Hello,

We equip university and company laboratories. Many of them want to coat single wafers and small samples with metals, oxides and nitrides, but can't house a production machine. Please design a compact high-vacuum magnetron sputter coater with three guns, on its own wheeled stand. We expect to sell 40 a year.

It must take 100 mm wafers and the 50.8 × 3.18 mm targets that our customers stock, and lay down three materials without opening the chamber. The wafer should reach 450 °C and turn at 15 rpm or more, for even films. The distance from each target to the wafer must adjust by at least 50 mm with its shutter still working. Before coating, the empty chamber should reach 1 × 10⁻⁴ Pa.

Samples and targets are changed from the front, by students. They must be able to see the plasma. Cathodes and heater must be dead when the door is open or the cooling water stops. The machine has to meet IEC 61010-1.

The usual bay is 900 mm wide and 1,000 mm deep, hoses included, with ducts at 2.0 m. Floors are uneven, and the machine is sometimes moved, so keep it under 300 kg. Each bay has one 220 V, 25 A single-phase supply, chilled water at 2 to 4 bar on 10 mm hose, and two gases at 2 bar on 6 mm tube. Customers add their own gas analyser, which needs a free CF40 port. Instruments should be 19-inch units to IEC 60297, so that they can be swapped.

We are aiming at a works cost of €40,000. The maker is a typical vacuum-equipment firm: machining, sheet metal, clean welding and leak testing in house, with outside suppliers for castings, mouldings, forgings, printed parts, springs, extrusions, glass, ceramics, plating and circuit boards.

Regards

# The design

**What the bay and the vacuum ask**

The 900 mm bay rules out a chamber table beside a rack: even a chamber front of 439 mm, over hinges and latch, and a 483 mm panel make 922 mm. So the instruments go under the chamber. The table top stands at 1,016 mm, which leaves 984 mm below the ducts.

Air presses with 0.1 N/mm². On a door with a seal line of 322 × 304 mm that is 0.1 × 322 × 304 = 9.8 kN. The latch only has to start the seal; the air then holds the door.

**A chamber shaped like a U**

A plain cylinder is strong but gives a poor face for a door. A square box gives a good face, but its flat 316 × 302 mm rear wall in 4 mm sheet would see about 0.31 × 0.1 × 302² / 4² = 177 MPa, close to the yield of 304 before any port is cut. I take a U: round behind, with straight sides 128 mm long running to a flat front flange. The round part carries 0.1 × 160 / 4 = 4 MPa. The sides, as strips held at both ends, carry 0.1 × 128² / (2 × 4²) = 51 MPa. But the round part holds their rear ends less firmly than that, and each side has a port cut in it, so the stress has still to be worked out on the whole weldment.

The wall is laser-cut and rolled, then TIG welded to a 16 mm floor, a 14 mm lid and a 15 mm flange. Milling the chamber from solid would turn most of a costly block into chips. Welding pulls the flange, so its seal face is machined afterwards.

The door has a 6 mm FKM cord in a dovetail groove 4.6 mm deep, a squeeze of 23%. Its hinge eyes are slotted by 1.2 mm so that it can rest almost flat on the cord before it is drawn home. The window is 8 mm borosilicate; at the seal's radius it sees 1.2 × 0.1 × 55.5² / 8² = 5.8 MPa, against about 7 usually allowed. A hand-turned flap keeps film off it.

**Three guns on one wafer**

Upright guns with 62 mm shields would each stand at least 62 / √3 = 36 mm off centre, with no room for shutters between them. I tilt them 34° from upright, 120° apart, so that their axes meet 16 mm above the platen. Two run on 500 W DC supplies. The third has a 300 W RF generator, because an insulating target can't carry direct current.

Each gun hangs on a 19.05 mm stem in an O-ring gland. A slit collar on the stem rests on the gland nut and sets the distance. The shutter blade is set along its own shaft to follow. Blade and gun together work from 30 mm nearer than the reference setting to 35 mm farther.

Cooling water takes away 500 W at 1 l/min with a rise of 500 / (4,186 / 60) = 7 K. The cooling block is copper for heat, the water tubes are copper because they also carry the cathode's current, the pole plate is 430 stainless because it must carry flux and bear water, and PTFE and PEEK insulate.

Finished guns could be bought. At 120 a year they are ordinary turning and milling, so the cost aim decides for making them.

**Heating a wafer that turns**

A heater on the turning platen would need sliding contacts in vacuum. I leave it still, 3 mm below the platen, and let it radiate. With both faces blackened, a plate at 665 °C gives a platen at 500 °C about 0.74 × 5.67 × 10⁻⁸ × (938⁴ − 773⁴) × 0.0127 m² = 220 W. That is near what the platen is estimated to lose. The element gives 800 W at 48 V, 16.7 A, from an isolating transformer. Plate and platen are 310 stainless. Both can still burn a student long after the power is cut. The heat cut-out therefore has a second contact in the vent valve's supply, which closes only when the heater plate has cooled below a set limit; until then the air keeps the door closed. That limit has to be worked out: the thermocouple sits in the plate, and after a run with plasma alone the platen can be the hotter of the two. The price is a long wait, because in vacuum they cool almost only by radiation. At 100 °C the platen sheds about 220 × (373⁴ − 293⁴) / (773⁴ − 293⁴) = 7.5 W, and some 2 kg of steel at 500 J/kg·K then needs 1,000 / 7.5 = 133 s for each degree. A hot run is best left to cool overnight.

The spindle passes the floor through two greased lip seals and runs on two 6001 bearings. A magnetic-fluid feedthrough would wear less but costs more.

**Where the pump can go**

The floor holds the spindle, the lid holds the guns, and the front is the door. So the turbo pump lies level behind the chamber, with a 150 mm gate valve between. If the valve stood upright, its bonnet would occupy the place of the rear gun's power plug. Leaning it 35° to the right clears the plug.

A motorised valve of this size is a dear bought part, so the cost aim again says make it. Its body is laser-cut plate and rolled strip, welded, with the seats faced afterwards. Two wedges press the disc home. The seal needs an estimated 1,750 N, and the ramp of 1.8 in 10 turns that into 1,750 × 0.18 = 315 N at the stem, about 335 N with friction. The drive gives 0.5 × 2π × 0.35 / 0.003 = 367 N. The carriage travels 170 mm and the disc 160, which puts its edge 76 mm above the centre of a 75 mm radius.

A swinging baffle in front of the port keeps sputtered metal out of the valve.

**A stand that rolls and then stands still**

Posts and rails are slotted 6063 profile, sawn, drilled and screwed together. For 40 a year this avoids a welding jig and gives slots wherever a shelf or panel needs one. At the 300 kg limit, with one castor off an uneven floor, two on a diagonal carry about 150 kg each; the castors are rated for 250. Each has a levelling pad that reaches the floor after 7 mm and can lift its corner another 8.75.

**Made, bought and wired**

At these numbers no piece earns a mould or a die. Panels, chamber plates and blades are laser-cut; ports, glands and most gun parts are turned; hinge leaves, latch fork and gate wedges are milled. Bought are pumps, small valves, gauges, supplies, flow controllers, motors, bearings, seals, magnets and controls.

With everything on, the machine draws about 18 A. A chain through the door switch, a flow switch in each gun's return and the pressure gauge feeds the contactor and the generators' enabling relays directly, past the PLC. A 30 mA residual-current trip and earth wires to frame, chamber and panels serve the safety standard.

**Order of assembly**

1. Frame, castors, vane pump, then the table with the transformer beneath.
2. The welded, leak-tested chamber, then the baffle.
3. Guns, passed up from inside because their heads can't pass the ports; then glands, collars, shutter drives and blades.
4. Spindle, heater and platen, then the door and latch.
5. Gate valve, shelf and service panel; then turbo pump, gauges and vacuum lines.
6. Rack instruments, cabinet wiring and covers; last the outer leads and hoses.

**Check against the brief**

- Wafer and targets: met; pocket 100.8 mm, target seat 51.2 mm.
- Three materials in one pump-down: met.
- 450 °C: not met. The heater is sized for a platen at 500 °C, but in vacuum the wafer is warmed almost only by radiation. If both its faces radiate alike, it gets no hotter than 773 / 2^0.25 = 650 K, or 377 °C. A hotter platen or better contact must be designed, then tested.
- 15 rpm: met, up to 20. Film evenness is to be measured.
- 50 mm of adjustment with shutter: met, 65 mm along the gun. Mixed settings of the three guns should be tried on the first machine.
- 1 × 10⁻⁴ Pa: to be tested. A 600 l/s pump allows at most 0.06 Pa·l/s of leaks and outgassing.
- Front access and view: met.
- Dead with door open or water off: met by the wiring, to be proved on each machine.
- IEC 61010-1: not met until the vent lock's limit is worked out and the longer hose loops are in. The chamber has no water cooling, so how hot its outer walls get to the touch must be worked out too; then to be tested.
- Bay: met with the door shut; about 800 mm wide and 905 deep with hoses, 1,756 high. The open door swings out into the aisle.
- Under 300 kg: met by estimate, about 225 kg.
- Supply: met, 18 A of 25. Water, gas and CF40 connections: met.
- 19-inch instruments: met for the generators, supplies and gauge. The turbo controller's panel is 2.5 units high, where the standard has whole units, so its bay must become 2 or 3. The small flow readout stands on the table. It must give way to a 19-inch one in place of the blank panel. The shelf's rail units leave only about 100 mm of depth there, against 175 mm for the present readout, so the shelf must be rearranged to make room, with the low interface board in front and the tall units behind it. The shelf is nearly full, so a layout has yet to show that everything fits.
- €40,000: not costed. The made guns and gate valve, the rolled chamber and the lip seals serve it.

Weak spots: the gate drive has only about a tenth in hand, on an estimate that leaves out the bellows and springs it compresses. Their forces must be added, and a stronger motor fitted if they use up the margin. The open disc clears the bore by 1 mm. A gun set much more than 30 mm nearer can't be shuttered. In some settings the gun hoses bend to a radius of 12 to 15 mm where 18 is usual, so they need watching for kinks. A split hose would wet the cathodes' plugs, so the loops must be lengthened until none bends tighter than 18 mm in any setting; their room beside the guns has to be tried. The spindle's lip seals will wear.

The model below has the vent lock's contact, but doesn't yet have its limit, the longer hose loops, the means to bring the wafer to 450 °C, the turbo controller's bay in whole units or the 19-inch readout. I won't release it without all five, nor before the sums left open above are done.

design.py (build123d, millimetres) builds the pieces and their assembly, and ends with product, the parts list, where each made piece names the folder of its shop programs. Its other words: bodies: what moves as one, the first standing still; joins: how the copies of a body hold; joints: a tree, each at 0 in the pose drawn; stops: copies that meet at the end of a range; couples: gears, screws, belts and cables; followers: pushed along until they touch; springs: their two ends; order: each copy with the way it comes from, and how far; show: about six seconds of the product at work; yearly: how many are made in a year; spec: the ratings, loads, sizes and flows of such a product; drives: what moves each axis; tools: tool points with their payload; unit: two parts of one bought reducer or screw; harnesses: wires and cables with their ends, holds and runs, cut to length. Part 1 of 11:

FILE: design.py
"""Three-gun high-vacuum magnetron sputter coater on a wheeled 19-inch rack."""

from functools import cache
from math import acos, asin, cos, degrees, hypot, pi, radians, sin, sqrt, tan

from build123d import *


# Stand
PROFILE, POST_WIDE, SLOT, LIP, SLOT_DEEP, CORE = 40, 80, 8.2, 4.3, 12.25, 6.8
FRAME_X, FRAME_Y, FRAME_LOW, FRAME_TOP = 325, 330, 82, 1004
TABLE, TABLE_T = 700, 12
TABLE_TOP = FRAME_TOP + TABLE_T
POST_X, POST_Y = FRAME_X - POST_WIDE / 2, FRAME_Y - PROFILE / 2
BAY_X, BAY_Y = FRAME_X - POST_WIDE, FRAME_Y - PROFILE
SIDE_RAIL_X, SHELF_RAIL_X = POST_X + PROFILE / 2, POST_X - PROFILE / 2
RAIL_Z = (FRAME_LOW + PROFILE / 2, FRAME_TOP - PROFILE / 2)
SHELF_RAIL_Z = 632
BAY_LOW, BAY_TOP = FRAME_LOW + PROFILE, FRAME_TOP - PROFILE
BAY_MID, BAY_HIGH = (BAY_LOW + BAY_TOP) / 2, BAY_TOP - BAY_LOW
BARREL_D, BARREL_IN = 14, 26
TABLE_SCREW_STEP = 170
SHEET_T, PANEL_GAP, BLOCK_IN, BLOCK_STEP = 1.5, 1, 14, 405
VENTS, VENT_LONG, VENT_WIDE, VENT_STEP, VENT_MID = 15, 305, 6, 30, 565
CASTOR_PLATE_T, WHEEL_D, WHEEL_WIDE, WHEEL_TRAIL, PAD_Y = 8, 50, 28, 30, 28
CASTOR_HIGH, CASTOR_TURN = FRAME_LOW - CASTOR_PLATE_T, -25
PAD_CLEAR, PAD_THREAD, PAD_TURNS, PAD_NUT, THUMB_WHEEL_T = 7, 12, 9, (27, 36), 10

# Rack: IEC 60297 panels, holes 465 apart and three to a unit of height
RACK_WIDE, RACK_HOLE_X, RACK_T, RACK_SEAM = 483, 232.5, 3, 0.8
RACK_UNIT, UNIT_HOLES, RACK_ZERO, RACK_TOP = 44.45, (6.35, 22.225, 38.1), 237, BAY_TOP - 1
BAY_UNITS = {"control": (12.5, 16.5), "blank": (9, 12.5), "rf": (6, 9), "dc 1": (4, 6), "dc 2": (2, 4), "gauge": (0, 2), "turbo": (-2.5, 0)}
BAYS = {bay: (RACK_ZERO + low * RACK_UNIT + RACK_SEAM / 2, min(RACK_ZERO + top * RACK_UNIT - RACK_SEAM / 2, RACK_TOP)) for bay, (low, top) in BAY_UNITS.items()}
RACK_OPENING, ANGLE_DEEP, ANGLE_SCREW_Z = 450, 30, (-360, 40, 340)
ANGLE_WIDE = BAY_X - RACK_OPENING / 2
CASE_WIDE, CASE_IN, UPRIGHT_Y, UPRIGHT_T, UPRIGHT_FOOT = 430, 4, -100, 3, 32
SCREEN_AT, SCREEN, SCREEN_CUT = (-86, 881), (200, 148), (190, 136)
TURBO_SCREEN_AT, TURBO_SCREEN = (-43, 187), (78, 50)
CONTROLLER_AT, CONTROLLER_CUT = (168, 924), (45, 45)
BREAKER_AT, BREAKER_CUT = (168, 849), (36, 45)
BREAKER_HIGH, BREAKER_SHOULDER, BREAKER_DEEP, BREAKER_POLES, BREAKER_POST_X, BREAKER_POST = 82, 50, 70, 18, 30, 50  # DIN 43880
BREAKER_LUG_Y, BREAKER_LUG_Z = 46, 8
PANEL_EARTH_AT, BLANK_EARTH_AT, SIDE_EARTH_AT, REAR_EARTH_AT = (198, 812), (-120, 760), (60, 860), (150, 690)
BUTTONS_AT, BUZZER_AT = [(57, 850), (107, 850)], (107, 925)
READOUT_AT, READOUT = (-272, -142), (182, 60, 175)
VIAL_AT = (-314, -336)

# Chamber, from its axis on the table
CHAMBER_Y, CHAMBER_HIGH, WALL_R, WALL_T = -160, 332, 162, 4
FLOOR_R, FLOOR_T, LID_R, LID_T = 174, 16, 178, 14
FLANGE_WIDE, FLANGE_T, FLANGE_BACK, OPENING = 360, 15, -128, (280, 270)
INNER_R, MID = WALL_R - WALL_T, CHAMBER_HIGH / 2
SEAL_Y, MID_Z = CHAMBER_Y + FLANGE_BACK - FLANGE_T, TABLE_TOP + MID
CHAMBER_SCREWS = [(x, y) for x in (-120, 120) for y in (-100, 80)]
LOW_PORT_Z, SIDE_PORT_Y, SIDE_PORT_X = 112, -40, 200
ROUGH_AZ, PIRANI_AZ, PIRANI_Z, SMALL_PORT_R = 135, 160, 249, 188
ION_AZ, ION_R, ION_Z = 43, 206, 140
PUMP_TUBE_D, PUMP_BORE = 156, 150
TERMINALS, TERMINAL_D, HOOD_TOP = [(94, -38), (84, -12), (-144, -114)], 17, 20
TERMINAL_THREAD, TERMINAL_LOW, TERMINAL_HIGH, TERMINAL_TURNS, POLE_PITCH, LEAD_Z, HOOD_LOW, HOOD_BORE = 12, 24, 7, (0, 0, -90), 6, 14, 3, 14
TERMINAL_SEAT = FLOOR_T - 0.4
POWER_PIN_D, POWER_PIN_TOP, POWER_LEAD_Z = 2.4, 12, 9.5
CHAMBER_EARTH = (130, 20)

# Door
DOOR_HIGH, DOOR_T, DOOR_OPENING = 328, 15, (284, 272)
SKIN_CHORD, SKIN_RISE, SKIN_T, SKIN_HIGH = 291, 24, 4, 280
SKIN_R = (SKIN_CHORD**2 / 4 + SKIN_RISE**2) / (2 * SKIN_RISE)
SEAL_LINE, SEAL_CORNER, SEAL_CORD, GROOVE_WIDE, GROOVE_DEEP, DOVETAIL = (322, 304), 16, 6, 10.5, 4.6, 60
WINDOW_TUBE_D, WINDOW_BORE, WINDOW_RING_D, WINDOW_CIRCLE = 108, 102, 150, 133
GLASS_D, GLASS_T, GLASS_SEAT, WINDOW_JOINT, WINDOW_FRONT, FLAP_OUT = 120, 8, 117, 122, 130, 67
HINGE_OUT, HINGE_STEP, HINGE_HIGH, KNUCKLE, LUG, LEAF_T, PIN_D, DOOR_SWING = 19, 86, 72, 32, 14, 8, 8, 140
LATCH_OUT, FORK_HIGH, FORK_GAP, LUG_HIGH, KNOB_D, KNOB_TURNS, LATCH_SWING = 23, 78, 46, 108, 58, 13, 188
HINGE_FLOAT, DOWEL_SEAT, KNOB_HUB, KNOB_NOSE_D, KNOB_SPIGOT_D, THRUST_T, CAP_NUT_DEEP = 1.2, 5.98, 11, 24, 14, 3, 10
DOOR_SWITCH_AT, DOOR_MAGNET_D, DOOR_MAGNET_LONG = (173, -132), 8, 25

# Guns: heights along each gun's axis, from the point where the three axes meet
GUN_AZ, GUN_TILT, AIM_Z = (210, 330, 90), 34, 124
GUN_SET, GUN_RISE = (10, 0, 10), 35  # How far each gun stands drawn out, with its blade; and how far it can be
BLADE_RISE = 28  # The flat ends here, where a swinging blade still clears the baffle
ELBOW_HIGH, ELBOW_TURNS = 11, ((50, -5), (-45, 40), (-70, 40))
TARGET_D, TARGET_T, TARGET_BACK = 50.8, 3.18, 125
CATHODE_D, BLOCK_TOP, POLE_TOP, INSULATOR_TOP, HEAD_TOP = 56, 146, 158, 164, 176
SHIELD_D, SHIELD_T, DARK_SPACE = 62, 1.5, 1.5
MAGNETS, MAGNET_R, MAGNET_LONG, POCKET_VENT, BLOCK_SCREW_R, PEEK_SCREW_R = 12, 21, 18, (2, 0.5), 24, 20
CHANNEL_R, WATER_SEAL_R, WATER_TUBE_X, WATER_TUBE_D = 11.5, (6.75, 16.25), 4.2, 4
WATER_WAY_D, WATER_WAY_LONG, SPOT_FACE_D, SPOT_FACE_DEEP = 2.5, 9, 3, 2.2
LINER_D, LINER_BORE, LINER_TOP, BRIDGE_T, JACK_PIN, JACK_STUD = 15.5, 13, 370, 3, 1.5, 9
STEM_D, STEM_BORE, STEM_LOW, STEM_TOP = 19.05, 15.85, 168, 365
GUN_PORT_D, GUN_PORT_LOW, GUN_PORT_TOP, NUT_TOP = 30, HEAD_TOP + GUN_RISE, 276, 284
PORT_NOSE_D, PORT_NOSE = 25, 11
CAP_D, CAP_LOW, CAP_TOP, CAP_FLANGE_D, CAP_FLANGE_T, WATER_PORT = 27, 352, 394, 36, 10, 380
CAP_SCREW_Z = CAP_LOW + CAP_FLANGE_T / 2
MANIFOLD_D, MANIFOLD_FLAT, MANIFOLD_TOP = 19, 8.5, 386.5
SHUTTER_AZ, SHUTTER_OUT, SHUTTER_SWING, SHUTTER_END, BLADE_LOW, FEED_TOP = -115, 50, 85, 79, 109, 264
BRACKET_AZ, BRACKET_OUT, PLATE_T, MOTOR_FACE, CAN_D, CAN_HIGH = -35, 29, 8, 364, 48, 72
FEED_D, FEED_LONG, SHAFT_D, SHAFT_PLAY, GLAND_HIGH, SLEEVE_SCREW = 18, 52, 6, 0.05, 44, 48
FEED_NOSE, FEED_THREAD, FEED_SEAL_ROOM = 9, 7.5, 2.6
BAFFLE_FEED_Z, WINDOW_FEED_X, BAND_T, BAND_ARC = 366, -68, 0.5, 320
MOTOR_D, MOTOR_LONG, MOTOR_SCREW_R = 36, 55, 14
STOP_D, STOP_SEAT, STOP_R, STOP_LONG, FINGER_ROOT, FINGER_LONG = 4, 3.98, 13, 16, 3.5, 12
RF_CABLE_D, PLUG_TURNS = 9.9, (-45, 30, 35)
BLADE_T, HUB_D, HUB_LONG, HUB_SCREW_Z, HUB_FLAT = 1, 12, 15, 11.5, 2

# Baffle before the pump port, from the chamber's axis on the table
BAFFLE_D, BAFFLE_T, BAFFLE_Y, BAFFLE_SLEEVE_TOP, TIP_D, TIP_LONG = 160, 2, 130, 75, 3, 19
BAFFLE_SWING, ARM_LOW, ARM_X, ARM_WIDE, ARM_T, ARM_END, BAFFLE_STOP_R, BAFFLE_STOP_LONG, BAFFLE_STOP_DEEP = 54, 294, -52, 14, 3, 185, 30, 32, 8

# Stage, from the chamber's axis on the table
PLATEN_D, PLATEN_TOP, HEATER_CAN_D, HEATER_CAN_LOW, HEATER_CAN_TOP, STAGE_POST_R = 140, 108, 138, 42, 100, 20
HEATER_D, HEATER_T, HEATER_LOW, HEATER_COVER_T, HEATER_SCREW_R, HEATER_SCREW_SEAT, SPACER, CLIP_R = 130, 11, 88, 3, 59, 4, 13, 60
ELEMENT_D, ELEMENT_GROOVE, ELEMENT_NIP, ELEMENT_START, ELEMENT_PITCH, ELEMENT_TURNS, ELEMENT_BEND = 3, 3.1, 0.04, 17, 9, 4, 9
COLD_END_D, COLD_END, HEATER_LEG = 9, (-45, -33), 50
BEARING_Z, BEARING_SEAT, HOUSING_LOW, LANTERN_LOW, HOUSING_CIRCLE, LANTERN_CIRCLE = (-28, -56), 12.01, -56, -100, 73, 52
SEAL_TRACK, SEAL_SHOULDER, LIP_SEAL_T = 11.92, -5, 7
WAFER_POCKET, WAFER_DEEP, NOTCH_R, NOTCH_WIDE, NOTCH_DEEP = 100.8, 0.4, 45, 12, 1.5
CLIP_T, CLIP_WIDE, CLIP_TAIL, CLIP_REACH, CLIP_TIP, CLIP_RISE, CLIP_BEND = 0.3, 8, 5, 13, 3, 30, 1.5

# Gate valve: x across, y along the bore, z along the stroke
VALVE_Y, VALVE_LEAN, VALVE_FACE, VALVE_R, VALVE_WALL, VALVE_ROOM = 98, 35, 36, 98, 5, 18
NECK_LOW, BONNET_LOW, BONNET_TOP, BOSS_TOP, BONNET = 287, 298, 309, 329, (228, 66)
BONNET_SCREWS = [(x, y) for x in (-106, -72, 12, 58, 106) for y in (-27, 27)]
STROKE, GATE_LIFT, RAMP_RUN, SPIGOT_D, WELD_PLAY = 170, 1.8, 10, 180, 0.5
VALVE_SEAT, SEAT_D, SKID_PLAY, WEDGE_PLAY = 17, 176, 0.3, 0.7
GATE_SEAL_R, GATE_GROOVE_WIDE, GATE_GROOVE_DEEP, PILOT_D, PILOT_HIGH = 79.25, 6.2, 2.6, 58, 11
GATE_D, GATE_T, GATE_BACK, GATE_STEP, GATE_PIN_D = 168, 7.9, -9, 3, (8.02, 10.01)
WEDGE_X, WEDGE_WIDE, WEDGE_FOOT, RAMP_ROLLER_D, ROLLER_X, ROLLER_Z, ROLLER_D = 71.5, 10.6, 4, 19, 77, 22, 26
NOSE_R, BUMPER_D, BUMPER_BORE, BUMPER_HIGH = 6, 14, 4.1, 8
CARRIAGE_X, CARRIAGE_WAIST, CARRIAGE_T, CARRIAGE_TOP, GATE_SPRING_Z, SPRING_POCKET = 86, 66, 12, 108, (44, 64), 2.5
BELLOWS_D, BELLOWS_LOW, BELLOWS_TOP, COLLAR_D, STEM_FOOT, STEM_HOLLOW, STEM_HEAD, SCREW_ROOM = 46, 304, 346, 30, 84, 155, 349, 16
COLUMN_X, COLUMN_D, DRIVE_LOW, DRIVE_T, COVER_TOP, COVER_X, COVER_WIDE = -30, 66, 540, 14, 572, (-148, 27), 72
MODULE, TEETH, GEAR_WIDE = 1.5, 41, 8
KEEPER_D, KEEPER_T, KEEPER_SCREW_R = 50, 5, 18.5
SLIDE_T, SLIDE_SCREW_Z, SLIDE_TRAVEL = 2, 14.5, 3
GRIP_D, GRIP_LOW, GRIP_T, GRIP_HUB_D, SCALLOP_R, SCALLOP_DEEP = 96, 2, 24, 62, 20, 7
GRIP_SEAT, GRIP_BORE, GRIP_STUB, GRIP_FLAT, GRIP_SCREW_Z = COVER_TOP + 5, 10, 15, 4, 9
KNOB_X = COLUMN_X - MODULE * TEETH
GATE_MOTOR_X, SWITCH_BOX_X, SWITCH_BOX_WIDE = KNOB_X - 10, (3, 46), 52

# Pumps and lines
TURBO_END, FORELINE_X, FORELINE_Y, FORELINE_Z, TEE_Z, HOSE_D = 420, -190, 386, 1168, 1040, 28
ROUGH_LEAN, ROUGH_ARM, ROUGH_DROP, POPPET_LIFT = 45, 47, 38, 7
FORE_INLET, FORE_OUTLET, TEE_ARM = 55, 58, 55
TRAY_Y, TRAY_T, TRAY_WIDE, TRAY_LIP, CABLE_FRAME_X, CABLE_FRAME_BAR, CABLE_FRAME_HIGH = 195, 3, 170, 32, 160, 24, 305
VANE_INLET_Z, VANE_OUTLET_Z, BUFFER_D, BUFFER_HIGH, FILTER_HIGH = 262, 225, 25, 20, 100

# Shelf and electrics
SHELF_X, SHELF_Y, SHELF_T, SHELF_LIP = 280, (-288, 250), 2, 25
SHELF_TOP = SHELF_RAIL_Z + PROFILE / 2 + SHELF_T
DIN_X, PLC_RAIL_X, DIN_Y, DIN_HIGH, TERMINAL_Z, COIL_Z = (-226, 256), (52, 222), (-182, 4), 7.5, 18, 40
DUCT_X, SHORT_DUCT_END, DUCT_Y, DUCT_WIDE, DUCT_HIGH, DUCT_SLOT, DUCT_PITCH = 210, 50, (-267, -101, 112), 30, 60, 12, 20
BOARD, BOARD_X, BOARD_POST, HEADER_STEP, RIBBON_X = (240, 100, 1.6), -90, 20, 40, 108
PLC_SIZE, PLC_PORT_X, PLC_PORT_Z = (130, 90, 75), -58, 40
MATCH, MATCH_AT = (220, 110, 102), (-40, 188)
TRANSFORMER_AT, TRANSFORMER_D, TRANSFORMER_HIGH, TRANSFORMER_HOLES, WINDING_AT, WINDING_PITCH = (124, 60), 160, 75, 150, (40, 95, 34), 8
STRIP_LONG, STRIP_HIGH, STRIP_Z, EARTH_STUD = 420, 40, 372, 20
SHELF_EARTH_AT, LIP_EARTH_AT = [(-232, -255), (-235, 30), (190, -63)], (100, -14)
LOOM_X, FRONT_LOOM_Y, GAS_LOOM_Y, REAR_LOOM_Y, CORD_D = 268, -222, 61, 262, 9.9

# Gas block
GAS_AT, GAS_LONG, GAS_T, LANE_STEP, LANE_Z, CROSS_Z = (166, 160), 168, 20, 36, 6, 13
METER_Y, METER_PORT, METER_SCREW_X, METER_FOOT, METER_LONG, METER_HIGH = 6, 39.9, 10.9, 93, 70, 105  # MFC down port 80, on a base of 1.125 inch
GAS_VALVE_Y, GAS_VALVE_PORT, GAS_SEAT, GAS_LIFT = -66, 4.5, 4, 2
GAS_TUBE_D, GAS_BEND, TUBE_SOCKET, FITTING_HIGH = 6, 18, 8, 15

# Service panel and water rails
SERVICE_LOW, SERVICE_T, SERVICE_BLOCK_Z, REAR_BLOCK_Z, UPPER, LOWER = 745, 3, (838, 948), (138, 400, 660), 878, 845
SERVICE_EARTH_AT, HOSE_WAY_X, HOSE_WAY_TOP = (170, 800), 168, 821
SERVICE_Y = FRAME_Y - SHEET_T + SERVICE_T
BULKHEAD_IN, BULKHEAD_OUT, MAINS_GLAND_AT, EXHAUST_AT, EXHAUST_IN = 16, 20, (205, 900), (-125, 845), 34
FAN_AT, FAN, FAN_T, FAN_HOLES, GUARD_T = (-180, 868), 80, 38, 71.5, 2
WATER_X, WATER_Z, WATER_BAR, WATER_END, WATER_STEP, FLOW_SWITCH_LONG = 15, (796, 764), 25, 100, 50, 42

# ISO 2861 flanges: outside, recess, tube, bore.  ISO 3669 flanges: outside, thick, recess wall, knife, bolt circle, bolts
KF, KF_GAP = {16: (30, 17.2, 20, 16), 25: (40, 26.2, 28, 24)}, 3.9
CF = {40: (70, 12.7, 48.3, 41.9, 58.7, 6), 160: (203, 22, 171.4, 166.1, 181, 20)}
KNIFE_TIP, KNIFE_FLOOR, KNIFE_SLOPE, KNIFE_CORNER = 0.65, 1.2, 20, 0.5
COARSE = {2: 0.4, 2.5: 0.45, 3: 0.5, 4: 0.7, 5: 0.8, 6: 1, 8: 1.25, 10: 1.5, 12: 1.75}
CLEAR = {2: 2.4, 3: 3.4, 4: 4.5, 5: 5.5, 6: 6.6, 8: 9}

X, Y, Z = Vector(1, 0, 0), Vector(0, 1, 0), Vector(0, 0, 1)
BOTH, MIDDLE, CUT = (-1, 1), [(0, 0)], Mode.SUBTRACT
FRONT, SIDE = Plane.XZ, Plane.YZ


# ---------------------------------------------------------------- Places and features

def at(point, way=Z, across=None):
    """The place at point whose z looks along way."""
    return Plane(origin=point, z_dir=way, x_dir=across).location


def polar(r, angle):
    return r * cos(radians(angle)), r * sin(radians(angle))


def circle_of(r, count, start=0):
    return [polar(r, start + 360 * k / count) for k in range(count)]


def grid(x, y):
    return [(i * x, j * y) for i in BOTH for j in BOTH]


def in_row(count, pitch):
    return [pitch * (k - (count - 1) / 2) for k in range(count)]


def about(centres, points):
    return [(x + u, y + v) for x, y in centres for u, v in points]


def radial(angle, r, z):
    """A place on a radius, looking outward, with its y up."""
    return Rot(0, 0, angle) * at((r, 0, z), X, Y)


def spots(frame, points, z, way=Z):
    return [frame * at((x, y, z), way, X) for x, y in points]


def within(frames, *places):
    return [frame * place for frame in frames for place in places]


def rod(d, z0, z1, points=MIDDLE, on=Plane.XY, mode=Mode.ADD):
    with BuildSketch(on.offset(z0)) as sketch:
        with Locations(*points):
            Circle(d / 2)
    extrude(sketch.sketch, z1 - z0, dir=on.z_dir, mode=mode)


def bore(d, z0, z1, points=MIDDLE, on=Plane.XY):
    rod(d, z0, z1, points, on, CUT)


def pad(wide, high, z0, z1, points=MIDDLE, r=0, on=Plane.XY, mode=Mode.ADD):
    with BuildSketch(on.offset(z0)) as sketch:
        with Locations(*points):
            RectangleRounded(wide, high, r) if r else Rectangle(wide, high)
    extrude(sketch.sketch, z1 - z0, dir=on.z_dir, mode=mode)


def block(x0, x1, y0, y1, z0, z1, r=0, mode=Mode.ADD):
    pad(x1 - x0, y1 - y0, z0, z1, [((x0 + x1) / 2, (y0 + y1) / 2)], r, mode=mode)


def prism(corners, z0, z1, on=Plane.XY, mode=Mode.ADD):
    with BuildSketch(on.offset(z0)) as sketch:
        Polygon(*corners, align=None)
    extrude(sketch.sketch, z1 - z0, dir=on.z_dir, mode=mode)


def hexagon(flats, z0, z1, mode=Mode.ADD):
    prism(circle_of(flats / sqrt(3), 6), z0, z1, mode=mode)


def turned(profile, on=Plane.XY, mode=Mode.ADD):
    """Revolves corners (radius, height) about the plane's z."""
    with BuildSketch(Plane(on.origin, on.x_dir, -on.y_dir)) as sketch:
        Polygon(*profile, align=None)
    revolve(sketch.sketch, Axis(on.origin, on.z_dir), mode=mode)


def drilled(d, deep, on, angle=118):
    """A hole into the face on the plane that ends in the drill's point."""
    turned([(0, 0), (d / 2, 0), (d / 2, -deep), (0, -deep - d / 2 / tan(radians(angle / 2)))], on, CUT)


def ring_groove(r, wide, z0, z1):
    turned([(r - wide / 2, z0), (r + wide / 2, z0), (r + wide / 2, z1), (r - wide / 2, z1)], mode=CUT)


def cross_hole(d, z, r0, r1, angle=0):
    bore(d, r0, r1, on=Plane(radial(angle, 0, z)))


def rim(part, z):
    """The outer edges of the flat face at that height."""
    return part.faces().filter_by(Plane.XY).filter_by_position(Axis.Z, z - 0.01, z + 0.01).sort_by(SortBy.AREA)[-1].outer_wire().edges()


def tube(outside, inside, z0, z1):
    with BuildPart() as part:
        rod(outside, z0, z1)
        if inside:
            bore(inside, z0, z1)
    return part.part


def slab(wide, high, thick, r=0, holes=(), d=0):
    with BuildPart() as part:
        pad(wide, high, 0, thick, r=r)
        if holes:
            bore(d, 0, thick, holes)
    return part.part


def kf_neck(size, long, on=Plane.XY):
    """A solid KF flange with its face on the plane and its tube behind."""
    outside, _, neck, _ = KF[size]
    back = 3 + (outside - neck) / 2 * tan(radians(15))
    turned([(0, 0), (outside / 2, 0), (outside / 2, -3), (neck / 2, -back), (neck / 2, -long), (0, -long)], on)


def kf_bore(size, deep, on=Plane.XY):
    bore(KF[size][1], -2.5, 0, on=on)
    bore(KF[size][3], -deep, 0, on=on)


def knife_edge(size, on=Plane.XY):
    """Cuts a CF seal recess into the face on the plane."""
    wall, tip = CF[size][2] / 2, CF[size][3] / 2
    with BuildSketch(Plane(on.origin, on.x_dir, -on.y_dir)) as recess:
        Polygon((0, 0), (wall, 0), (wall, -KNIFE_TIP - (wall - tip) * tan(radians(KNIFE_SLOPE))), (tip, -KNIFE_TIP), (tip - 0.2, -KNIFE_FLOOR), (0, -KNIFE_FLOOR), align=None)
        fillet(recess.vertices().sort_by(Axis.Y)[0], KNIFE_CORNER)
    revolve(recess.sketch, Axis(on.origin, on.z_dir), mode=CUT)


def cf_bolts(size, start=0):
    return circle_of(CF[size][4] / 2, CF[size][5], start + 180 / CF[size][5])


# ---------------------------------------------------------------- Parts list

PIECES, PLACES, COPIES = {}, {}, {}
# Standard parts that serve in several places stand once in the list
COMMON = {
    **{f"ISO4762 {size}": f"Socket screw {size}" for size in ("M3x12", "M4x16", "M5x12", "M5x16", "M5x20")},
    **{f"ISO7380 {size}": f"Button screw {size}" for size in ("M4x6", "M4x8", "M5x10", "M6x12")},
    "ISO7045 M3x5": "Pan screw M3x5", "ISO4026 M4x4": "Set screw M4x4", "ISO4026 M4x8": "Set screw M4x8", "vented socket cap screw M4x10, stainless": "Vented screw M4x10",
    "ISO7045 M5x10": "Earth screw M5x10", "serrated lock washer DIN 6798 A for M5, stainless": "Earth washer M5",
    "T-slot nut, slot 8, M6": "Slot nut", "rail end clamp": "Rail end clamp",
}
STAINLESS, ALUMINIUM, EXTRUSION, SHEET_STEEL = "stainless steel 304", "aluminium 6061-T6", "aluminium 6063-T6", "steel DC01"
STEEL, ANODISED, BLACK, WHITE = "stainless steel", "aluminium", "black plastic", "white plastic"
BLUE_PAINT, BLACK_PAINT, IVORY_PAINT, GREY_PAINT = "#86b6d8 paint", "#111114 paint", "#dfe1da paint", "#c9cac8 paint"


def enter(use, piece, places, entry):
    """Lists the copies of a piece that serve one use."""
    earlier = PLACES.get(piece, [])
    PIECES.setdefault(piece, entry)
    COPIES[use] = [f"{piece}-{len(earlier) + k + 1}" for k in range(len(places))]
    PLACES[use], PLACES[piece] = places, [*earlier, *places]


def made(name, places, material=STAINLESS, finish=STEEL, **more):
    enter(name, name, places, {"folder": name.lower().replace(" ", "_"), "material": material, "finish": finish, **more})


def bought(name, sold_as, places, finish=None, **more):
    enter(name, COMMON.get(sold_as, name), places, {"bought": sold_as, **({"finish": finish} if finish else {}), **more})


def seal(name, size, places):
    bought(name, f"ORING {size}", places, "black rubber", material="rubber FKM")


def thread(male, d, z0, z1, points=MIDDLE, on=Plane.XY, pitch=None):
    ends = [[[round(v, 3) for v in on.from_local_coords((x, y, z))] for z in (z0, z1)] for x, y in points]
    return [{"male": male, "d": d, "pitch": pitch or COARSE[d], "from": start, "to": end} for start, end in ends]


def tapped(*sizes, **more):
    return thread(False, *sizes, **more)


def threaded(*sizes, **more):
    return thread(True, *sizes, **more)


def copies(name, piece):
    return [place * piece for place in PLACES[name]]


# ---------------------------------------------------------------- Standard parts

def shank(d, long):
    tip = min(0.12 * d, 0.6)
    return [(0, -long), (d / 2 - tip, -long), (d / 2, tip - long)]


@cache
def make_cap_screw(d, long):
    head, key = {2: (3.8, 1.5), 3: (5.5, 2.5), 4: (7, 3), 5: (8.5, 4), 6: (10, 5), 8: (13, 6)}[d]
    with BuildPart() as part:
        turned([*shank(d, long), (d / 2, 0), (head / 2, 0), (head / 2, 0.9 * d), (0.45 * head, d), (0, d)])
        hexagon(key, 0.45 * d, d, CUT)
    return part.part


@cache
def make_button_screw(d, long):
    head, key = {4: (7.6, 2.5), 5: (9.5, 3), 6: (10.5, 4), 8: (14, 5)}[d]
    with BuildPart() as part:
        turned([*shank(d, long), (d / 2, 0), (head / 2, 0), (head / 2, 0.08 * d), (0.45 * head, 0.22 * d), (0.23 * head, 0.55 * d), (0, 0.55 * d)])
        hexagon(key, 0.22 * d, d, CUT)
    return part.part


@cache
def make_pan_screw(d, long):
    head, high = {3: (5.6, 2.4), 4: (8, 3.1), 5: (9.5, 3.7), 6: (12, 4.6)}[d]
    with BuildPart() as part:
        turned([*shank(d, long), (d / 2, 0), (head / 2, 0), (head / 2, 0.45 * high), (0.3 * head, high), (0, high)])
        pad(0.9 * d, 0.2 * d, 0.4 * high, high, mode=CUT)
        pad(0.2 * d, 0.9 * d, 0.4 * high, high, mode=CUT)
    return part.part


@cache
def make_sunk_screw(d, long):
    with BuildPart() as part:
        turned([*shank(d, long), (d / 2, -0.62 * d), (1.12 * d, 0), (0, 0)])
        hexagon(0.625 * d, -0.44 * d, 0, CUT)
    return part.part


@cache
def make_hex_bolt(d, long):
    flats, high = {6: (10, 4), 8: (13, 5.3)}[d]
    with BuildPart() as part:
        turned([*shank(d, long), (d / 2, 0), (0, 0)])
        hexagon(flats, 0, high)
    return part.part


@cache
def make_set_screw(d, long):
    with BuildPart() as part:
        turned([*shank(d, long), (d / 2, 0), (0, 0)])
        hexagon(d / 2, -0.39 * long, 0, CUT)
    return part.part


def vented(screw):
    """A screw for blind holes in vacuum, drilled through."""
    with BuildPart() as part:
        add(screw)
        bore(1, -60, 10)
    return part.part


def vented_screws(name, head, d, long, places):
    bought(name, f"vented {head} screw M{d}x{long}, stainless", places, STEEL, material=STAINLESS, threads=threaded(d, 0, -long))


@cache
def make_o_ring(inside, cord):
    with BuildPart() as part:
        Torus((inside + cord) / 2, cord / 2)
    return part.part


def make_kf_ring(size):
    """Centring ring with its O-ring, as squeezed."""
    lip, inside, web = KF[size][1] / 2 - 0.1, KF[size][3] / 2 - 0.5, KF_GAP / 2
    half = [(inside, web + 2), (lip, web + 2), (lip, web), (lip + 4.5, web), (lip + 6, 0.6)]
    with BuildPart() as part:
        turned([*half, *[(r, -z) for r, z in reversed(half)]])
    return part.part


def kf_screw_spot(size):
    return [(KF[size][0] / 2 + 11, 0)]


def make_kf_jaw(size, with_thread):
    """One of the two hinged jaws of a KF clamp; the wing screw passes through one ear into the other."""
    flange, inside = KF[size][0] / 2, KF[size][2] / 2 + 1.5
    outside, root = flange + 6, flange + 2.2
    flank = [(r, 3 + KF_GAP / 2 + (flange - r) * tan(radians(15))) for r in (inside, root)]
    with BuildPart() as part:
        turned([*flank, *[(r, -z) for r, z in reversed(flank)], (inside, -8), (outside - 2, -8), (outside, -6), (outside, 6), (outside - 2, 8), (inside, 8)])
        block(-50, 50, -50, 0, -10, 10, mode=CUT)
        block(root + 1, outside + 11, 0, 7, -6, 6)
        block(-outside - 7, -root - 1, 0, 7, -6, 6)
        block(0, 50, 0, 0.75, -10, 10, mode=CUT)
        bore(5 if with_thread else CLEAR[5], -7, 0, kf_screw_spot(size), FRONT)
    return part.part


def make_wing_screw():
    with BuildPart() as part:
        rod(5, -15, 0)
        rod(9, 0, 12)
        prism([(-4, 6), (4, 6), (12, 14), (10, 18), (0, 11), (-10, 18), (-12, 14)], -1.2, 1.2, FRONT)
    return part.part


def make_cf_gasket(size, inside):
    """Copper gasket, as bitten by both knife edges."""
    tip, outside = CF[size][3] / 2, CF[size][2] / 2 - 0.075
    half = [(inside / 2, 1), (tip - 0.13, 1), (tip, 0.65), (tip + 0.35 / tan(radians(20)), 1), (outside, 1)]
    with BuildPart() as part:
        turned([*half, *[(r, -z) for r, z in reversed(half)]])
    return part.part


def hex_spacer(d, flats, long, stud):
    with BuildPart() as part:
        hexagon(flats, 0, long)
        rod(d, -stud, 0)
        bore(d, long - 2.5 * d, long)
    return part.part


LOCK_WASHER = {5: (10, 0.6), 6: (11, 0.7)}  # DIN 6798 A: diameter, thickness


def make_lock_washer(d):
    outside, thick = LOCK_WASHER[d]
    with BuildPart() as part:
        with BuildSketch():
            Circle(outside / 2)
            Circle(0.53 * d, mode=CUT)
            with PolarLocations(outside / 2, 12):
                Rectangle(0.4 * d, thick, mode=CUT)
        extrude(amount=thick)
    return part.part


def earth_screws(name, d, long, places):
    bought(f"{name} washer", f"serrated lock washer DIN 6798 A for M{d}, stainless", places, STEEL, material=STAINLESS)
    bought(f"{name} screw", f"ISO7045 M{d}x{long}", within(places, Pos(0, 0, LOCK_WASHER[d][1])), STEEL)


def hex_spacers(name, d, long, stud, places):
    bought(name, f"hex spacer M{d} x {long}, male-female", places, "nickel", material="brass", threads=threaded(d, 0, -stud) + tapped(d, long, long - 2.5 * d))


def weld_studs(name, places, metal="aluminium", material="aluminium 5052-H32"):
    bought(name, f"tapped weld stud 8 x {EARTH_STUD}, M5, {metal}", places, metal, material=material, threads=tapped(5, EARTH_STUD, EARTH_STUD - 12))


def make_weld_stud():
    with BuildPart() as part:
        rod(8, 0, EARTH_STUD)
        bore(5, EARTH_STUD - 12, EARTH_STUD)
    return part.part


def lock_nut(d, flats):
    with BuildPart() as part:
        hexagon(flats, -4, 0)
        bore(d, -4, 0)
    return part.part


def make_slot_nut():
    """T-nut for slot 8; z = 0 is the face of the profile."""
    with BuildPart() as part:
        pad(18, 15, -LIP - 4, -LIP)
        pad(18, 7.8, -LIP, -1)
        bore(6, -LIP - 4, 0)
    return part.part


def slot_nuts(name, places):
    bought(name, "T-slot nut, slot 8, M6", places, "zinc steel", material="steel", grams=9, threads=tapped(6, -1, -LIP - 4))


# ---------------------------------------------------------------- Stand

def slotted(cells, z0, z1):
    """Slot 8 profile of one or two cells along x."""
    half, wide = PROFILE / 2, cells * PROFILE
    flank = [(half, SLOT / 2), (half - LIP, SLOT / 2), (half - LIP, 10.5), (half - 7, 10.5), (half - SLOT_DEEP, 5.25)]
    centres = [PROFILE * (k - (cells - 1) / 2) for k in range(cells)]
    slots = [Location((x, 0), turn) for x in centres for turn in (90, 270)] + [Location((centres[0], 0), 180), Location((centres[-1], 0), 0)]
    with BuildSketch(Plane.XY.offset(z0)) as section:
        RectangleRounded(wide, PROFILE, 3)
        with Locations(*slots):
            Polygon(*flank, *[(x, -y) for x, y in reversed(flank)], align=None, mode=CUT)
        with Locations(*[(x, 0) for x in centres]):
            Circle(CORE / 2, mode=CUT)
        with Locations(*grid(wide / 2 - 4.8, half - 4.8)):
            Rectangle(5.6, 5.6, mode=CUT)
        if cells == 2:
            void = [(7.5, -17.5), (7.5, -11), (12.5, -5.5), (12.5, 5.5), (7.5, 11), (7.5, 17.5)]
            Polygon(*void, *[(-x, -y) for x, y in void], align=None, mode=CUT)
    extrude(section.sketch, z1 - z0, dir=Z)


def make_post():
    long = FRAME_TOP - FRAME_LOW
    with BuildPart() as part:
        slotted(2, 0, long)
        bore(8, 0, 14, [(s * PROFILE / 2, 0) for s in BOTH])
        # Key holes for the rail screws
        bore(6, -POST_WIDE / 2, POST_WIDE / 2, [(0, z - FRAME_LOW) for z in RAIL_Z], SIDE)
        bore(6, -PROFILE / 2, PROFILE / 2, [(s * PROFILE / 2, z - FRAME_LOW) for s in BOTH for z in (*RAIL_Z, SHELF_RAIL_Z)], FRONT)
    return part.part


def rail(half):
    with BuildPart() as part:
        slotted(1, -half, half)
        for s in BOTH:
            drilled(8.5, 40, Plane((0, 0, s * half), X, Z * s))
        bore(BARREL_D + 0.2, -PROFILE / 2, PROFILE / 2, [(0, s * (half - BARREL_IN)) for s in BOTH], FRONT)
        table_screws = [(0, s * TABLE_SCREW_STEP) for s in BOTH]
        bore(CLEAR[6], -PROFILE / 2, PROFILE / 2, table_screws, SIDE)
        bore(11, -PROFILE / 2, LIP - PROFILE / 2, table_screws, SIDE)
    return part.part


def make_cross_rail():
    return rail(BAY_X)


def make_side_rail():
    return rail(BAY_Y)


def make_barrel_nut():
    with BuildPart() as part:
        rod(BARREL_D, -18, 18)
        bore(8, -BARREL_D, BARREL_D, on=SIDE)
        pad(BARREL_D, 1.6, 16, 18, mode=CUT)
    return part.part


TABLE_SCREWS = grid(TABLE_SCREW_STEP, POST_Y) + grid(SIDE_RAIL_X, TABLE_SCREW_STEP)
TRANSFORMER_SCREWS = grid(TRANSFORMER_HOLES / 2, TRANSFORMER_HOLES / 2)


def make_table():
    with BuildPart() as part:
        pad(TABLE, TABLE, 0, TABLE_T, r=12)
        bore(6, 0, 10.5, TABLE_SCREWS + about([TRANSFORMER_AT], TRANSFORMER_SCREWS))
        under_chamber = Plane((0, CHAMBER_Y, 0))
        bore(90, 0, TABLE_T, on=under_chamber)
        bore(20, 0, TABLE_T, [*TERMINALS, CHAMBER_EARTH], under_chamber)
        bore(CLEAR[8], 0, TABLE_T, CHAMBER_SCREWS, under_chamber)
    return part.part


THUMB_WHEEL_LOW = PAD_NUT[1] + PAD_TURNS * COARSE[PAD_THREAD]
THUMB_WHEEL_TOP = THUMB_WHEEL_LOW + THUMB_WHEEL_T


def make_castor_plate():
    with BuildPart() as part:
        pad(POST_WIDE - 4, PROFILE - 4, 0, CASTOR_PLATE_T, r=6)
        bore(12, 0, CASTOR_PLATE_T)
        for s in BOTH:
            turned([(0, 0), (8.96, 0), (4.5, 4.46), (4.5, CASTOR_PLATE_T), (0, CASTOR_PLATE_T)], Plane((s * PROFILE / 2, 0, 0)), CUT)
    return part.part


def make_castor_stem():
    with BuildPart() as part:
        rod(12, CASTOR_HIGH, FRAME_LOW)
        rod(36, CASTOR_HIGH - 2, CASTOR_HIGH)
        rod(20, CASTOR_HIGH - 12, CASTOR_HIGH - 2)
    return part.part


def make_castor_body():
    top = CASTOR_HIGH - 2
    with BuildPart() as part:
        for z, wide, long, y, r in ((16, 62, 104, 11, 20), (top, 68, 78, 14, 27)):
            with BuildSketch(Plane.XY.offset(z)):
                with Locations((0, y)):
                    RectangleRounded(wide, long, r)
        loft()
        prism([(-24, 16), (-8, 26), (70, 28), (70, 16)], -40, 40, SIDE, CUT)
        block(-WHEEL_WIDE / 2 - 1, WHEEL_WIDE / 2 + 1, -60, -3, 0, 56, mode=CUT)
        pad(50, THUMB_WHEEL_TOP - PAD_NUT[1], -40, 40, [(PAD_Y - 4, (PAD_NUT[1] + THUMB_WHEEL_TOP) / 2)], 12, SIDE, CUT)
        bore(48, PAD_NUT[1], THUMB_WHEEL_TOP, [(0, PAD_Y)])
        bore(PAD_THREAD, 16, PAD_NUT[1], [(0, PAD_Y)])
        rod(8, -25, 25, [(-WHEEL_TRAIL, WHEEL_D / 2)], SIDE)
        bore(20.1, top - 10, top)
    return part.part


def make_castor_wheel():
    with BuildPart() as part:
        rod(WHEEL_D, -WHEEL_WIDE / 2, WHEEL_WIDE / 2)
        fillet(part.edges().filter_by(GeomType.CIRCLE), 4)
        rod(16, -WHEEL_WIDE / 2 - 0.9, WHEEL_WIDE / 2 + 0.9)
        bore(8.1, -WHEEL_WIDE, WHEEL_WIDE)
    return part.part


def make_castor_pad():
    """Pad, spindle and thumb wheel, screwed up for rolling. Four turns bring the pad to the floor; the other five lift and level its corner."""
    with BuildPart() as part:
        turned([(0, PAD_CLEAR), (22, PAD_CLEAR), (22, 18), (16, 24), (0, 24)])
        rod(PAD_THREAD, 24, THUMB_WHEEL_LOW)
        rod(46, THUMB_WHEEL_LOW, THUMB_WHEEL_TOP)
        bore(5, THUMB_WHEEL_LOW, THUMB_WHEEL_TOP, circle_of(24, 12))
    return part.part


def panel_holes(half):
    return [(s * (half - BLOCK_IN), k * BLOCK_STEP) for s in BOTH for k in (-1, 0, 1)]


def vents(points):
    with BuildSketch() as slots:
        with Locations(*points):
            SlotOverall(VENT_LONG, VENT_WIDE)
    extrude(slots.sketch, SHEET_T, mode=CUT)


def make_side_panel():
    with BuildPart() as part:
        pad(2 * (BAY_Y - PANEL_GAP), BAY_HIGH - 2 * PANEL_GAP, 0, SHEET_T, r=2)
        bore(CLEAR[5], 0, SHEET_T, panel_holes(BAY_Y))
        vents([(0, VENT_MID - BAY_MID + VENT_STEP * (k - VENTS // 2)) for k in range(VENTS)])
    return part.part


REAR_SCREWS = [(s * (BAY_X - BLOCK_IN), z - BAY_MID) for z in REAR_BLOCK_Z for s in BOTH]


def make_rear_panel():
    with BuildPart() as part:
        block(PANEL_GAP - BAY_X, BAY_X - PANEL_GAP, PANEL_GAP - BAY_HIGH / 2, SERVICE_LOW - BAY_MID, 0, SHEET_T, 2)
        bore(CLEAR[5], 0, SHEET_T, REAR_SCREWS)
        vents([(0, -360 + VENT_STEP * k) for k in range(VENTS)])
        block(HOSE_WAY_X, BAY_X + 20, 170, 330, 0, SHEET_T, 12, CUT)  # Way for the backing hose
    return part.part


def make_panel_block():
    """Twist-in panel block: x = 0 on the profile, z = 0 under the panel."""
    slot = SHEET_T - PROFILE / 2
    with BuildPart() as part:
        block(0, 22, -10, 10, slot - 8, 0)
        block(-LIP, 0, -4, 4, slot - 4, slot + 4)
        block(-LIP - 2.5, -LIP, -4, 4, slot - 8, slot + 8)
        bore(5, -12, 0, [(BLOCK_IN, 0)])
    return part.part


TRAY_SCREWS, VANE_PUMP_SCREWS, TRAY_SPAN = grid(SIDE_RAIL_X, 55), grid(130, 58), SIDE_RAIL_X - PROFILE / 2 - 2
TRAY_FRONT, CABLE_FRAME_SCREWS = at((0, -TRAY_WIDE / 2, TRAY_T - TRAY_LIP + CABLE_FRAME_BAR / 2), -Y, X), [(s * CABLE_FRAME_X, 0) for s in BOTH]


def make_pump_tray():  # A channel that hangs between the side rails
    bend = 2 * TRAY_T
    with BuildPart() as part:
        with BuildSketch(SIDE):
            with Locations((0, TRAY_T - TRAY_LIP)):
                RectangleRounded(TRAY_WIDE, 2 * TRAY_LIP, bend)
                RectangleRounded(TRAY_WIDE - 2 * TRAY_T, 2 * (TRAY_LIP - TRAY_T), bend - TRAY_T, mode=CUT)
                Rectangle(TRAY_WIDE, TRAY_LIP, align=(Align.CENTER, Align.MAX), mode=CUT)
        extrude(amount=TRAY_SPAN, both=True)
        pad(2 * SIDE_RAIL_X + 26, TRAY_WIDE - 2 * (bend + TRAY_T), 0, TRAY_T, r=4)
        bore(CLEAR[6], 0, TRAY_T, TRAY_SCREWS)
        bore(6, 0, TRAY_T, VANE_PUMP_SCREWS)
        bore(5, -TRAY_T, 0, CABLE_FRAME_SCREWS, Plane(TRAY_FRONT))
    return part.part


def make_cable_frame():  # Keeps the gauge and turbo cables off the vane pump
    bar = CABLE_FRAME_BAR
    with BuildPart() as part:
        with BuildSketch() as outline:
            with Locations((0, -bar / 2)):
                Rectangle(2 * CABLE_FRAME_X + bar, CABLE_FRAME_HIGH + bar, align=(Align.CENTER, Align.MIN))
                Rectangle(2 * CABLE_FRAME_X - bar, CABLE_FRAME_HIGH, align=(Align.CENTER, Align.MIN), mode=CUT)
            fillet(outline.vertices(), 6)
        extrude(amount=TRAY_T)
        bore(CLEAR[5], 0, TRAY_T, CABLE_FRAME_SCREWS)
    return part.part


CORNERS = [Pos(x, y, 0) for x, y in grid(POST_X, POST_Y)]
CROSS_RAILS = [at((0, s * POST_Y, z), X, Z) for z in RAIL_Z for s in BOTH]
SIDE_RAILS = [at((s * x, 0, z), Y, Z) for x, z in ((SIDE_RAIL_X, RAIL_Z[0]), (SHELF_RAIL_X, SHELF_RAIL_Z), (SIDE_RAIL_X, RAIL_Z[1])) for s in BOTH]
RAILS = [(place, BAY_X) for place in CROSS_RAILS] + [(place, BAY_Y) for place in SIDE_RAILS]
SIDE_PANELS = [at((s * (FRAME_X - SHEET_T), 0, BAY_MID), X * s, Y * s) for s in BOTH]
REAR_PANEL = at((0, FRAME_Y - SHEET_T, BAY_MID), Y, -X)

# Panel blocks: place, and the post that each sits in
PANEL_BLOCKS = [
    (place * at((s * half, z - BAY_MID, 0), Z, X * -s), f"Post-{post}")
    for place, half, posts in ((SIDE_PANELS[0], BAY_Y, (2, 1)), (SIDE_PANELS[1], BAY_Y, (3, 4)), (REAR_PANEL, BAY_X, (4, 2)))
    for z in (REAR_BLOCK_Z + SERVICE_BLOCK_Z if half == BAY_X else (BAY_MID - BLOCK_STEP, BAY_MID, BAY_MID + BLOCK_STEP)) for s, post in zip(BOTH, posts)
]
SWIVELS = within(CORNERS, Rot(0, 0, CASTOR_TURN))
TRAY = Pos(0, TRAY_Y, BAY_LOW)
CASTOR = "levelling castor, 50 mm wheel, M12 stem, 250 kg"

made("Post", within(CORNERS, Pos(0, 0, FRAME_LOW)), EXTRUSION, ANODISED)
made("Cross rail", CROSS_RAILS, EXTRUSION, ANODISED)
made("Side rail", SIDE_RAILS, EXTRUSION, ANODISED)
bought("Barrel nut", "barrel nut M8, 14 x 36", [place * at((0, 0, s * (half - BARREL_IN + 0.1)), Y, Z) for place, half in RAILS for s in BOTH], "zinc steel", material="steel", grams=38, threads=tapped(8, -7, 7, on=SIDE))
bought("Rail screw", "ISO7380 M8x40", [place * at((0, 0, s * (half + LIP)), Z * s) for place, half in RAILS for s in BOTH])
made("Table", [Pos(0, 0, FRAME_TOP)], ALUMINIUM, ANODISED)
bought("Table screw", "ISO4762 M6x35", spots(Pos(), TABLE_SCREWS, BAY_TOP + SLOT_DEEP, -Z))
made("Castor plate", within(CORNERS, Pos(0, 0, CASTOR_HIGH)), ALUMINIUM, ANODISED, threads=tapped(12, 0, CASTOR_PLATE_T))
bought("Castor screw", "ISO10642 M8x20", within(CORNERS, *[at((s * PROFILE / 2, 0, CASTOR_HIGH), -Z) for s in BOTH]))
bought("Castor stem", CASTOR, CORNERS, "zinc steel", material="steel", grams=50, threads=threaded(12, CASTOR_HIGH, FRAME_LOW))
bought("Castor body", CASTOR, SWIVELS, "#f1eee4 paint", material="aluminium", grams=330, threads=tapped(PAD_THREAD, *PAD_NUT, [(0, PAD_Y)]))
bought("Castor wheel", CASTOR, within(SWIVELS, at((0, -WHEEL_TRAIL, WHEEL_D / 2), X)), "#2a2a2a plastic", material="PA6", grams=65)
bought("Castor pad", CASTOR, within(SWIVELS, Pos(0, PAD_Y, 0)), BLACK, material="steel", grams=110, threads=threaded(PAD_THREAD, 24, THUMB_WHEEL_LOW))
made("Side panel", SIDE_PANELS, SHEET_STEEL, BLUE_PAINT)
made("Rear panel", [REAR_PANEL], SHEET_STEEL, BLUE_PAINT)
bought("Panel block", "twist-in panel clip block, slot 8, M5", [place for place, _ in PANEL_BLOCKS], "zinc steel", material="zinc", grams=30, threads=tapped(5, 0, -12, [(BLOCK_IN, 0)]))
bought("Panel screw", "ISO7380 M5x10", [spot for place in SIDE_PANELS for spot in spots(place, panel_holes(BAY_Y), SHEET_T)] + spots(REAR_PANEL, REAR_SCREWS, SHEET_T), STEEL)
made("Pump tray", [TRAY], "galvanised steel DX51D", "zinc steel")
slot_nuts("Tray nut", [TRAY * at((x, y, 0), Z, Y) for x, y in TRAY_SCREWS])
bought("Tray screw", "ISO7380 M6x12", spots(TRAY, TRAY_SCREWS, TRAY_T))
made("Cable frame", [TRAY * TRAY_FRONT], "galvanised steel DX51D", "zinc steel")
bought("Cable frame screw", "ISO7380 M5x10", spots(TRAY * TRAY_FRONT, CABLE_FRAME_SCREWS, TRAY_T))


# ---------------------------------------------------------------- Rack front: x to the right, y up, z out of the panel

def on_rack(x, z, out=0):
    return at((x, -FRAME_Y - out, z), -Y, X)


def bay_place(bay):
    return on_rack(0, sum(BAYS[bay]) / 2)


def bay_high(bay):
    return BAYS[bay][1] - BAYS[bay][0]


def holes_between(low, top):
    """The holes of the standard pattern that leave a web to both edges."""
    return [z for u in range(-3, 17) for hole in UNIT_HOLES if low + 5 < (z := RACK_ZERO + u * RACK_UNIT + hole) < top - 5]


RACK_HOLE_Z = holes_between(BAY_LOW, RACK_TOP)
EAR_Z = {bay: [holes_between(*edges)[k] for k in (0, -1)] for bay, edges in BAYS.items()}


def make_left_rack_angle():
    with BuildPart() as part:
        prism([(0, 0), (ANGLE_WIDE, 0), (ANGLE_WIDE, 3), (3, 3), (3, ANGLE_DEEP), (0, ANGLE_DEEP)], 1 - BAY_HIGH / 2, BAY_HIGH / 2 - 1)
        bore(6, -3, 0, [(BAY_X - RACK_HOLE_X, z - BAY_MID) for z in RACK_HOLE_Z], FRONT)
        bore(CLEAR[6], 0, 3, [(PROFILE / 2 - RACK_T, z) for z in ANGLE_SCREW_Z], SIDE)
    return part.part


def make_right_rack_angle():
    with BuildPart() as part:
        add(make_left_rack_angle())
        mirror(about=SIDE, mode=Mode.REPLACE)
    return part.part


# Each foot of an upright: its x, the face that it lies on, and the side to which the upright goes from there
UPRIGHT_FEET = [(SIDE_RAIL_X, BAY_LOW, 1), (SHELF_RAIL_X, SHELF_RAIL_Z - PROFILE / 2, -1)]
UPRIGHT_SCREWS = [at((x, y, UPRIGHT_FOOT - 12), Y * way, Z) for x, y, way in UPRIGHT_FEET]


def make_rack_upright():  # Its fingers carry the rear of each instrument
    (x0, low, _), (x1, top, _) = UPRIGHT_FEET
    edge, bend, half = RACK_OPENING / 2, 2 * UPRIGHT_T, UPRIGHT_FOOT / 2
    with BuildPart() as part:
        prism([(edge, low + 9), (x0 + half, low + 9), (x0 + half, low + 50), (x1 + half, low + 130), (x1 + half, top - 9), (edge, top - 9)], 0, UPRIGHT_T)
        block(edge, edge + 22, low, low + 9, 0, UPRIGHT_T)
        for bay in list(BAYS)[2:]:
            seat = BAYS[bay][0] + CASE_IN
            block(CASE_WIDE / 2 - 20, edge, max(seat - 8.3, low), seat, 0, UPRIGHT_T)
        for (x, y, way), screw in zip(UPRIGHT_FEET, UPRIGHT_SCREWS):
            with BuildSketch(SIDE.offset(x)) as folded:
                Polygon(*[(y + way * u, v) for u, v in ((0, 0), (9, 0), (9, UPRIGHT_T), (UPRIGHT_T, UPRIGHT_T), (UPRIGHT_T, UPRIGHT_FOOT), (0, UPRIGHT_FOOT))][::way], align=None)
                for depth in (0, UPRIGHT_T):
                    fillet(folded.vertices().sort_by_distance((y + way * depth, depth))[0], bend - depth)
            extrude(amount=half, both=True)
            bore(CLEAR[6], 0, UPRIGHT_T, on=Plane(screw))
    return part.part


def rack_panel(bay, deep=0):
    """A rack panel, with the case of its instrument behind it."""
    pad(RACK_WIDE, bay_high(bay), -RACK_T, 0, r=1.5)
    bore(7, -RACK_T, 0, [(s * RACK_HOLE_X, z - sum(BAYS[bay]) / 2) for s in BOTH for z in EAR_Z[bay]])
    if deep:
        pad(CASE_WIDE, bay_high(bay) - 2 * CASE_IN, -deep, -RACK_T, r=2)


# Behind each instrument: its depth, and the x of its round sockets
REARS = {"RF generator": (400, [45]), "DC supply": (380, [5]), "Gauge readout": (260, [-90, 35, 70]), "Turbo controller": (340, [133])}
INLET_X, REMOTE_X, TUNER_X, TUNER_MOUTH, TUNER_SOCKET = 190, -180, -65, (26.7, 9.9), (24.7, 7.9)


def instrument(bay, name):
    deep, sockets = REARS[name]
    with BuildPart() as part:
        rack_panel(bay, deep)
        pad(24.5, 17, -deep, 16 - deep, [(INLET_X, 0)], 3, mode=CUT)  # IEC 60320 C14
        pad(2, 4, 1 - deep, 16 - deep, [(INLET_X + x, 2 - 4 * bool(x)) for x in (-7, 0, 7)])
        pad(17, 8.4, -deep, 6 - deep, [(REMOTE_X, 0)], 2, mode=CUT)  # D-sub 9
        rod(16, -deep - 20, -deep, [(x, 0) for x in sockets])
    return part.part


def make_rf_generator():
    deep = REARS["RF generator"][0]
    with BuildPart() as part:
        add(instrument("rf", "RF generator"))
        pad(*TUNER_MOUTH, -deep, 6 - deep, [(TUNER_X, 0)], 2, mode=CUT)  # D-sub 15, which feeds and steers the matching network
        pad(*TUNER_SOCKET, -deep, 6 - deep, [(TUNER_X, 0)], 1.5)
    return part.part


def make_turbo_controller():
    """Its ears have spare slots between the screws, and a rim runs round its display."""
    middle = Plane((0, -sum(BAYS["turbo"]) / 2, 0))
    with BuildPart() as part:
        add(instrument("turbo", "Turbo controller"))
        pad(25, 7, -RACK_T, 0, [(s * RACK_WIDE / 2, z) for s in BOTH for z in holes_between(*BAYS["turbo"])[2:4]], 3, middle, CUT)
        pad(TURBO_SCREEN[0] + 4, TURBO_SCREEN[1] + 4, 0, 1.2, [TURBO_SCREEN_AT], 2, middle)
        pad(*TURBO_SCREEN, 0, 1.2, [TURBO_SCREEN_AT], on=middle, mode=CUT)
    return part.part
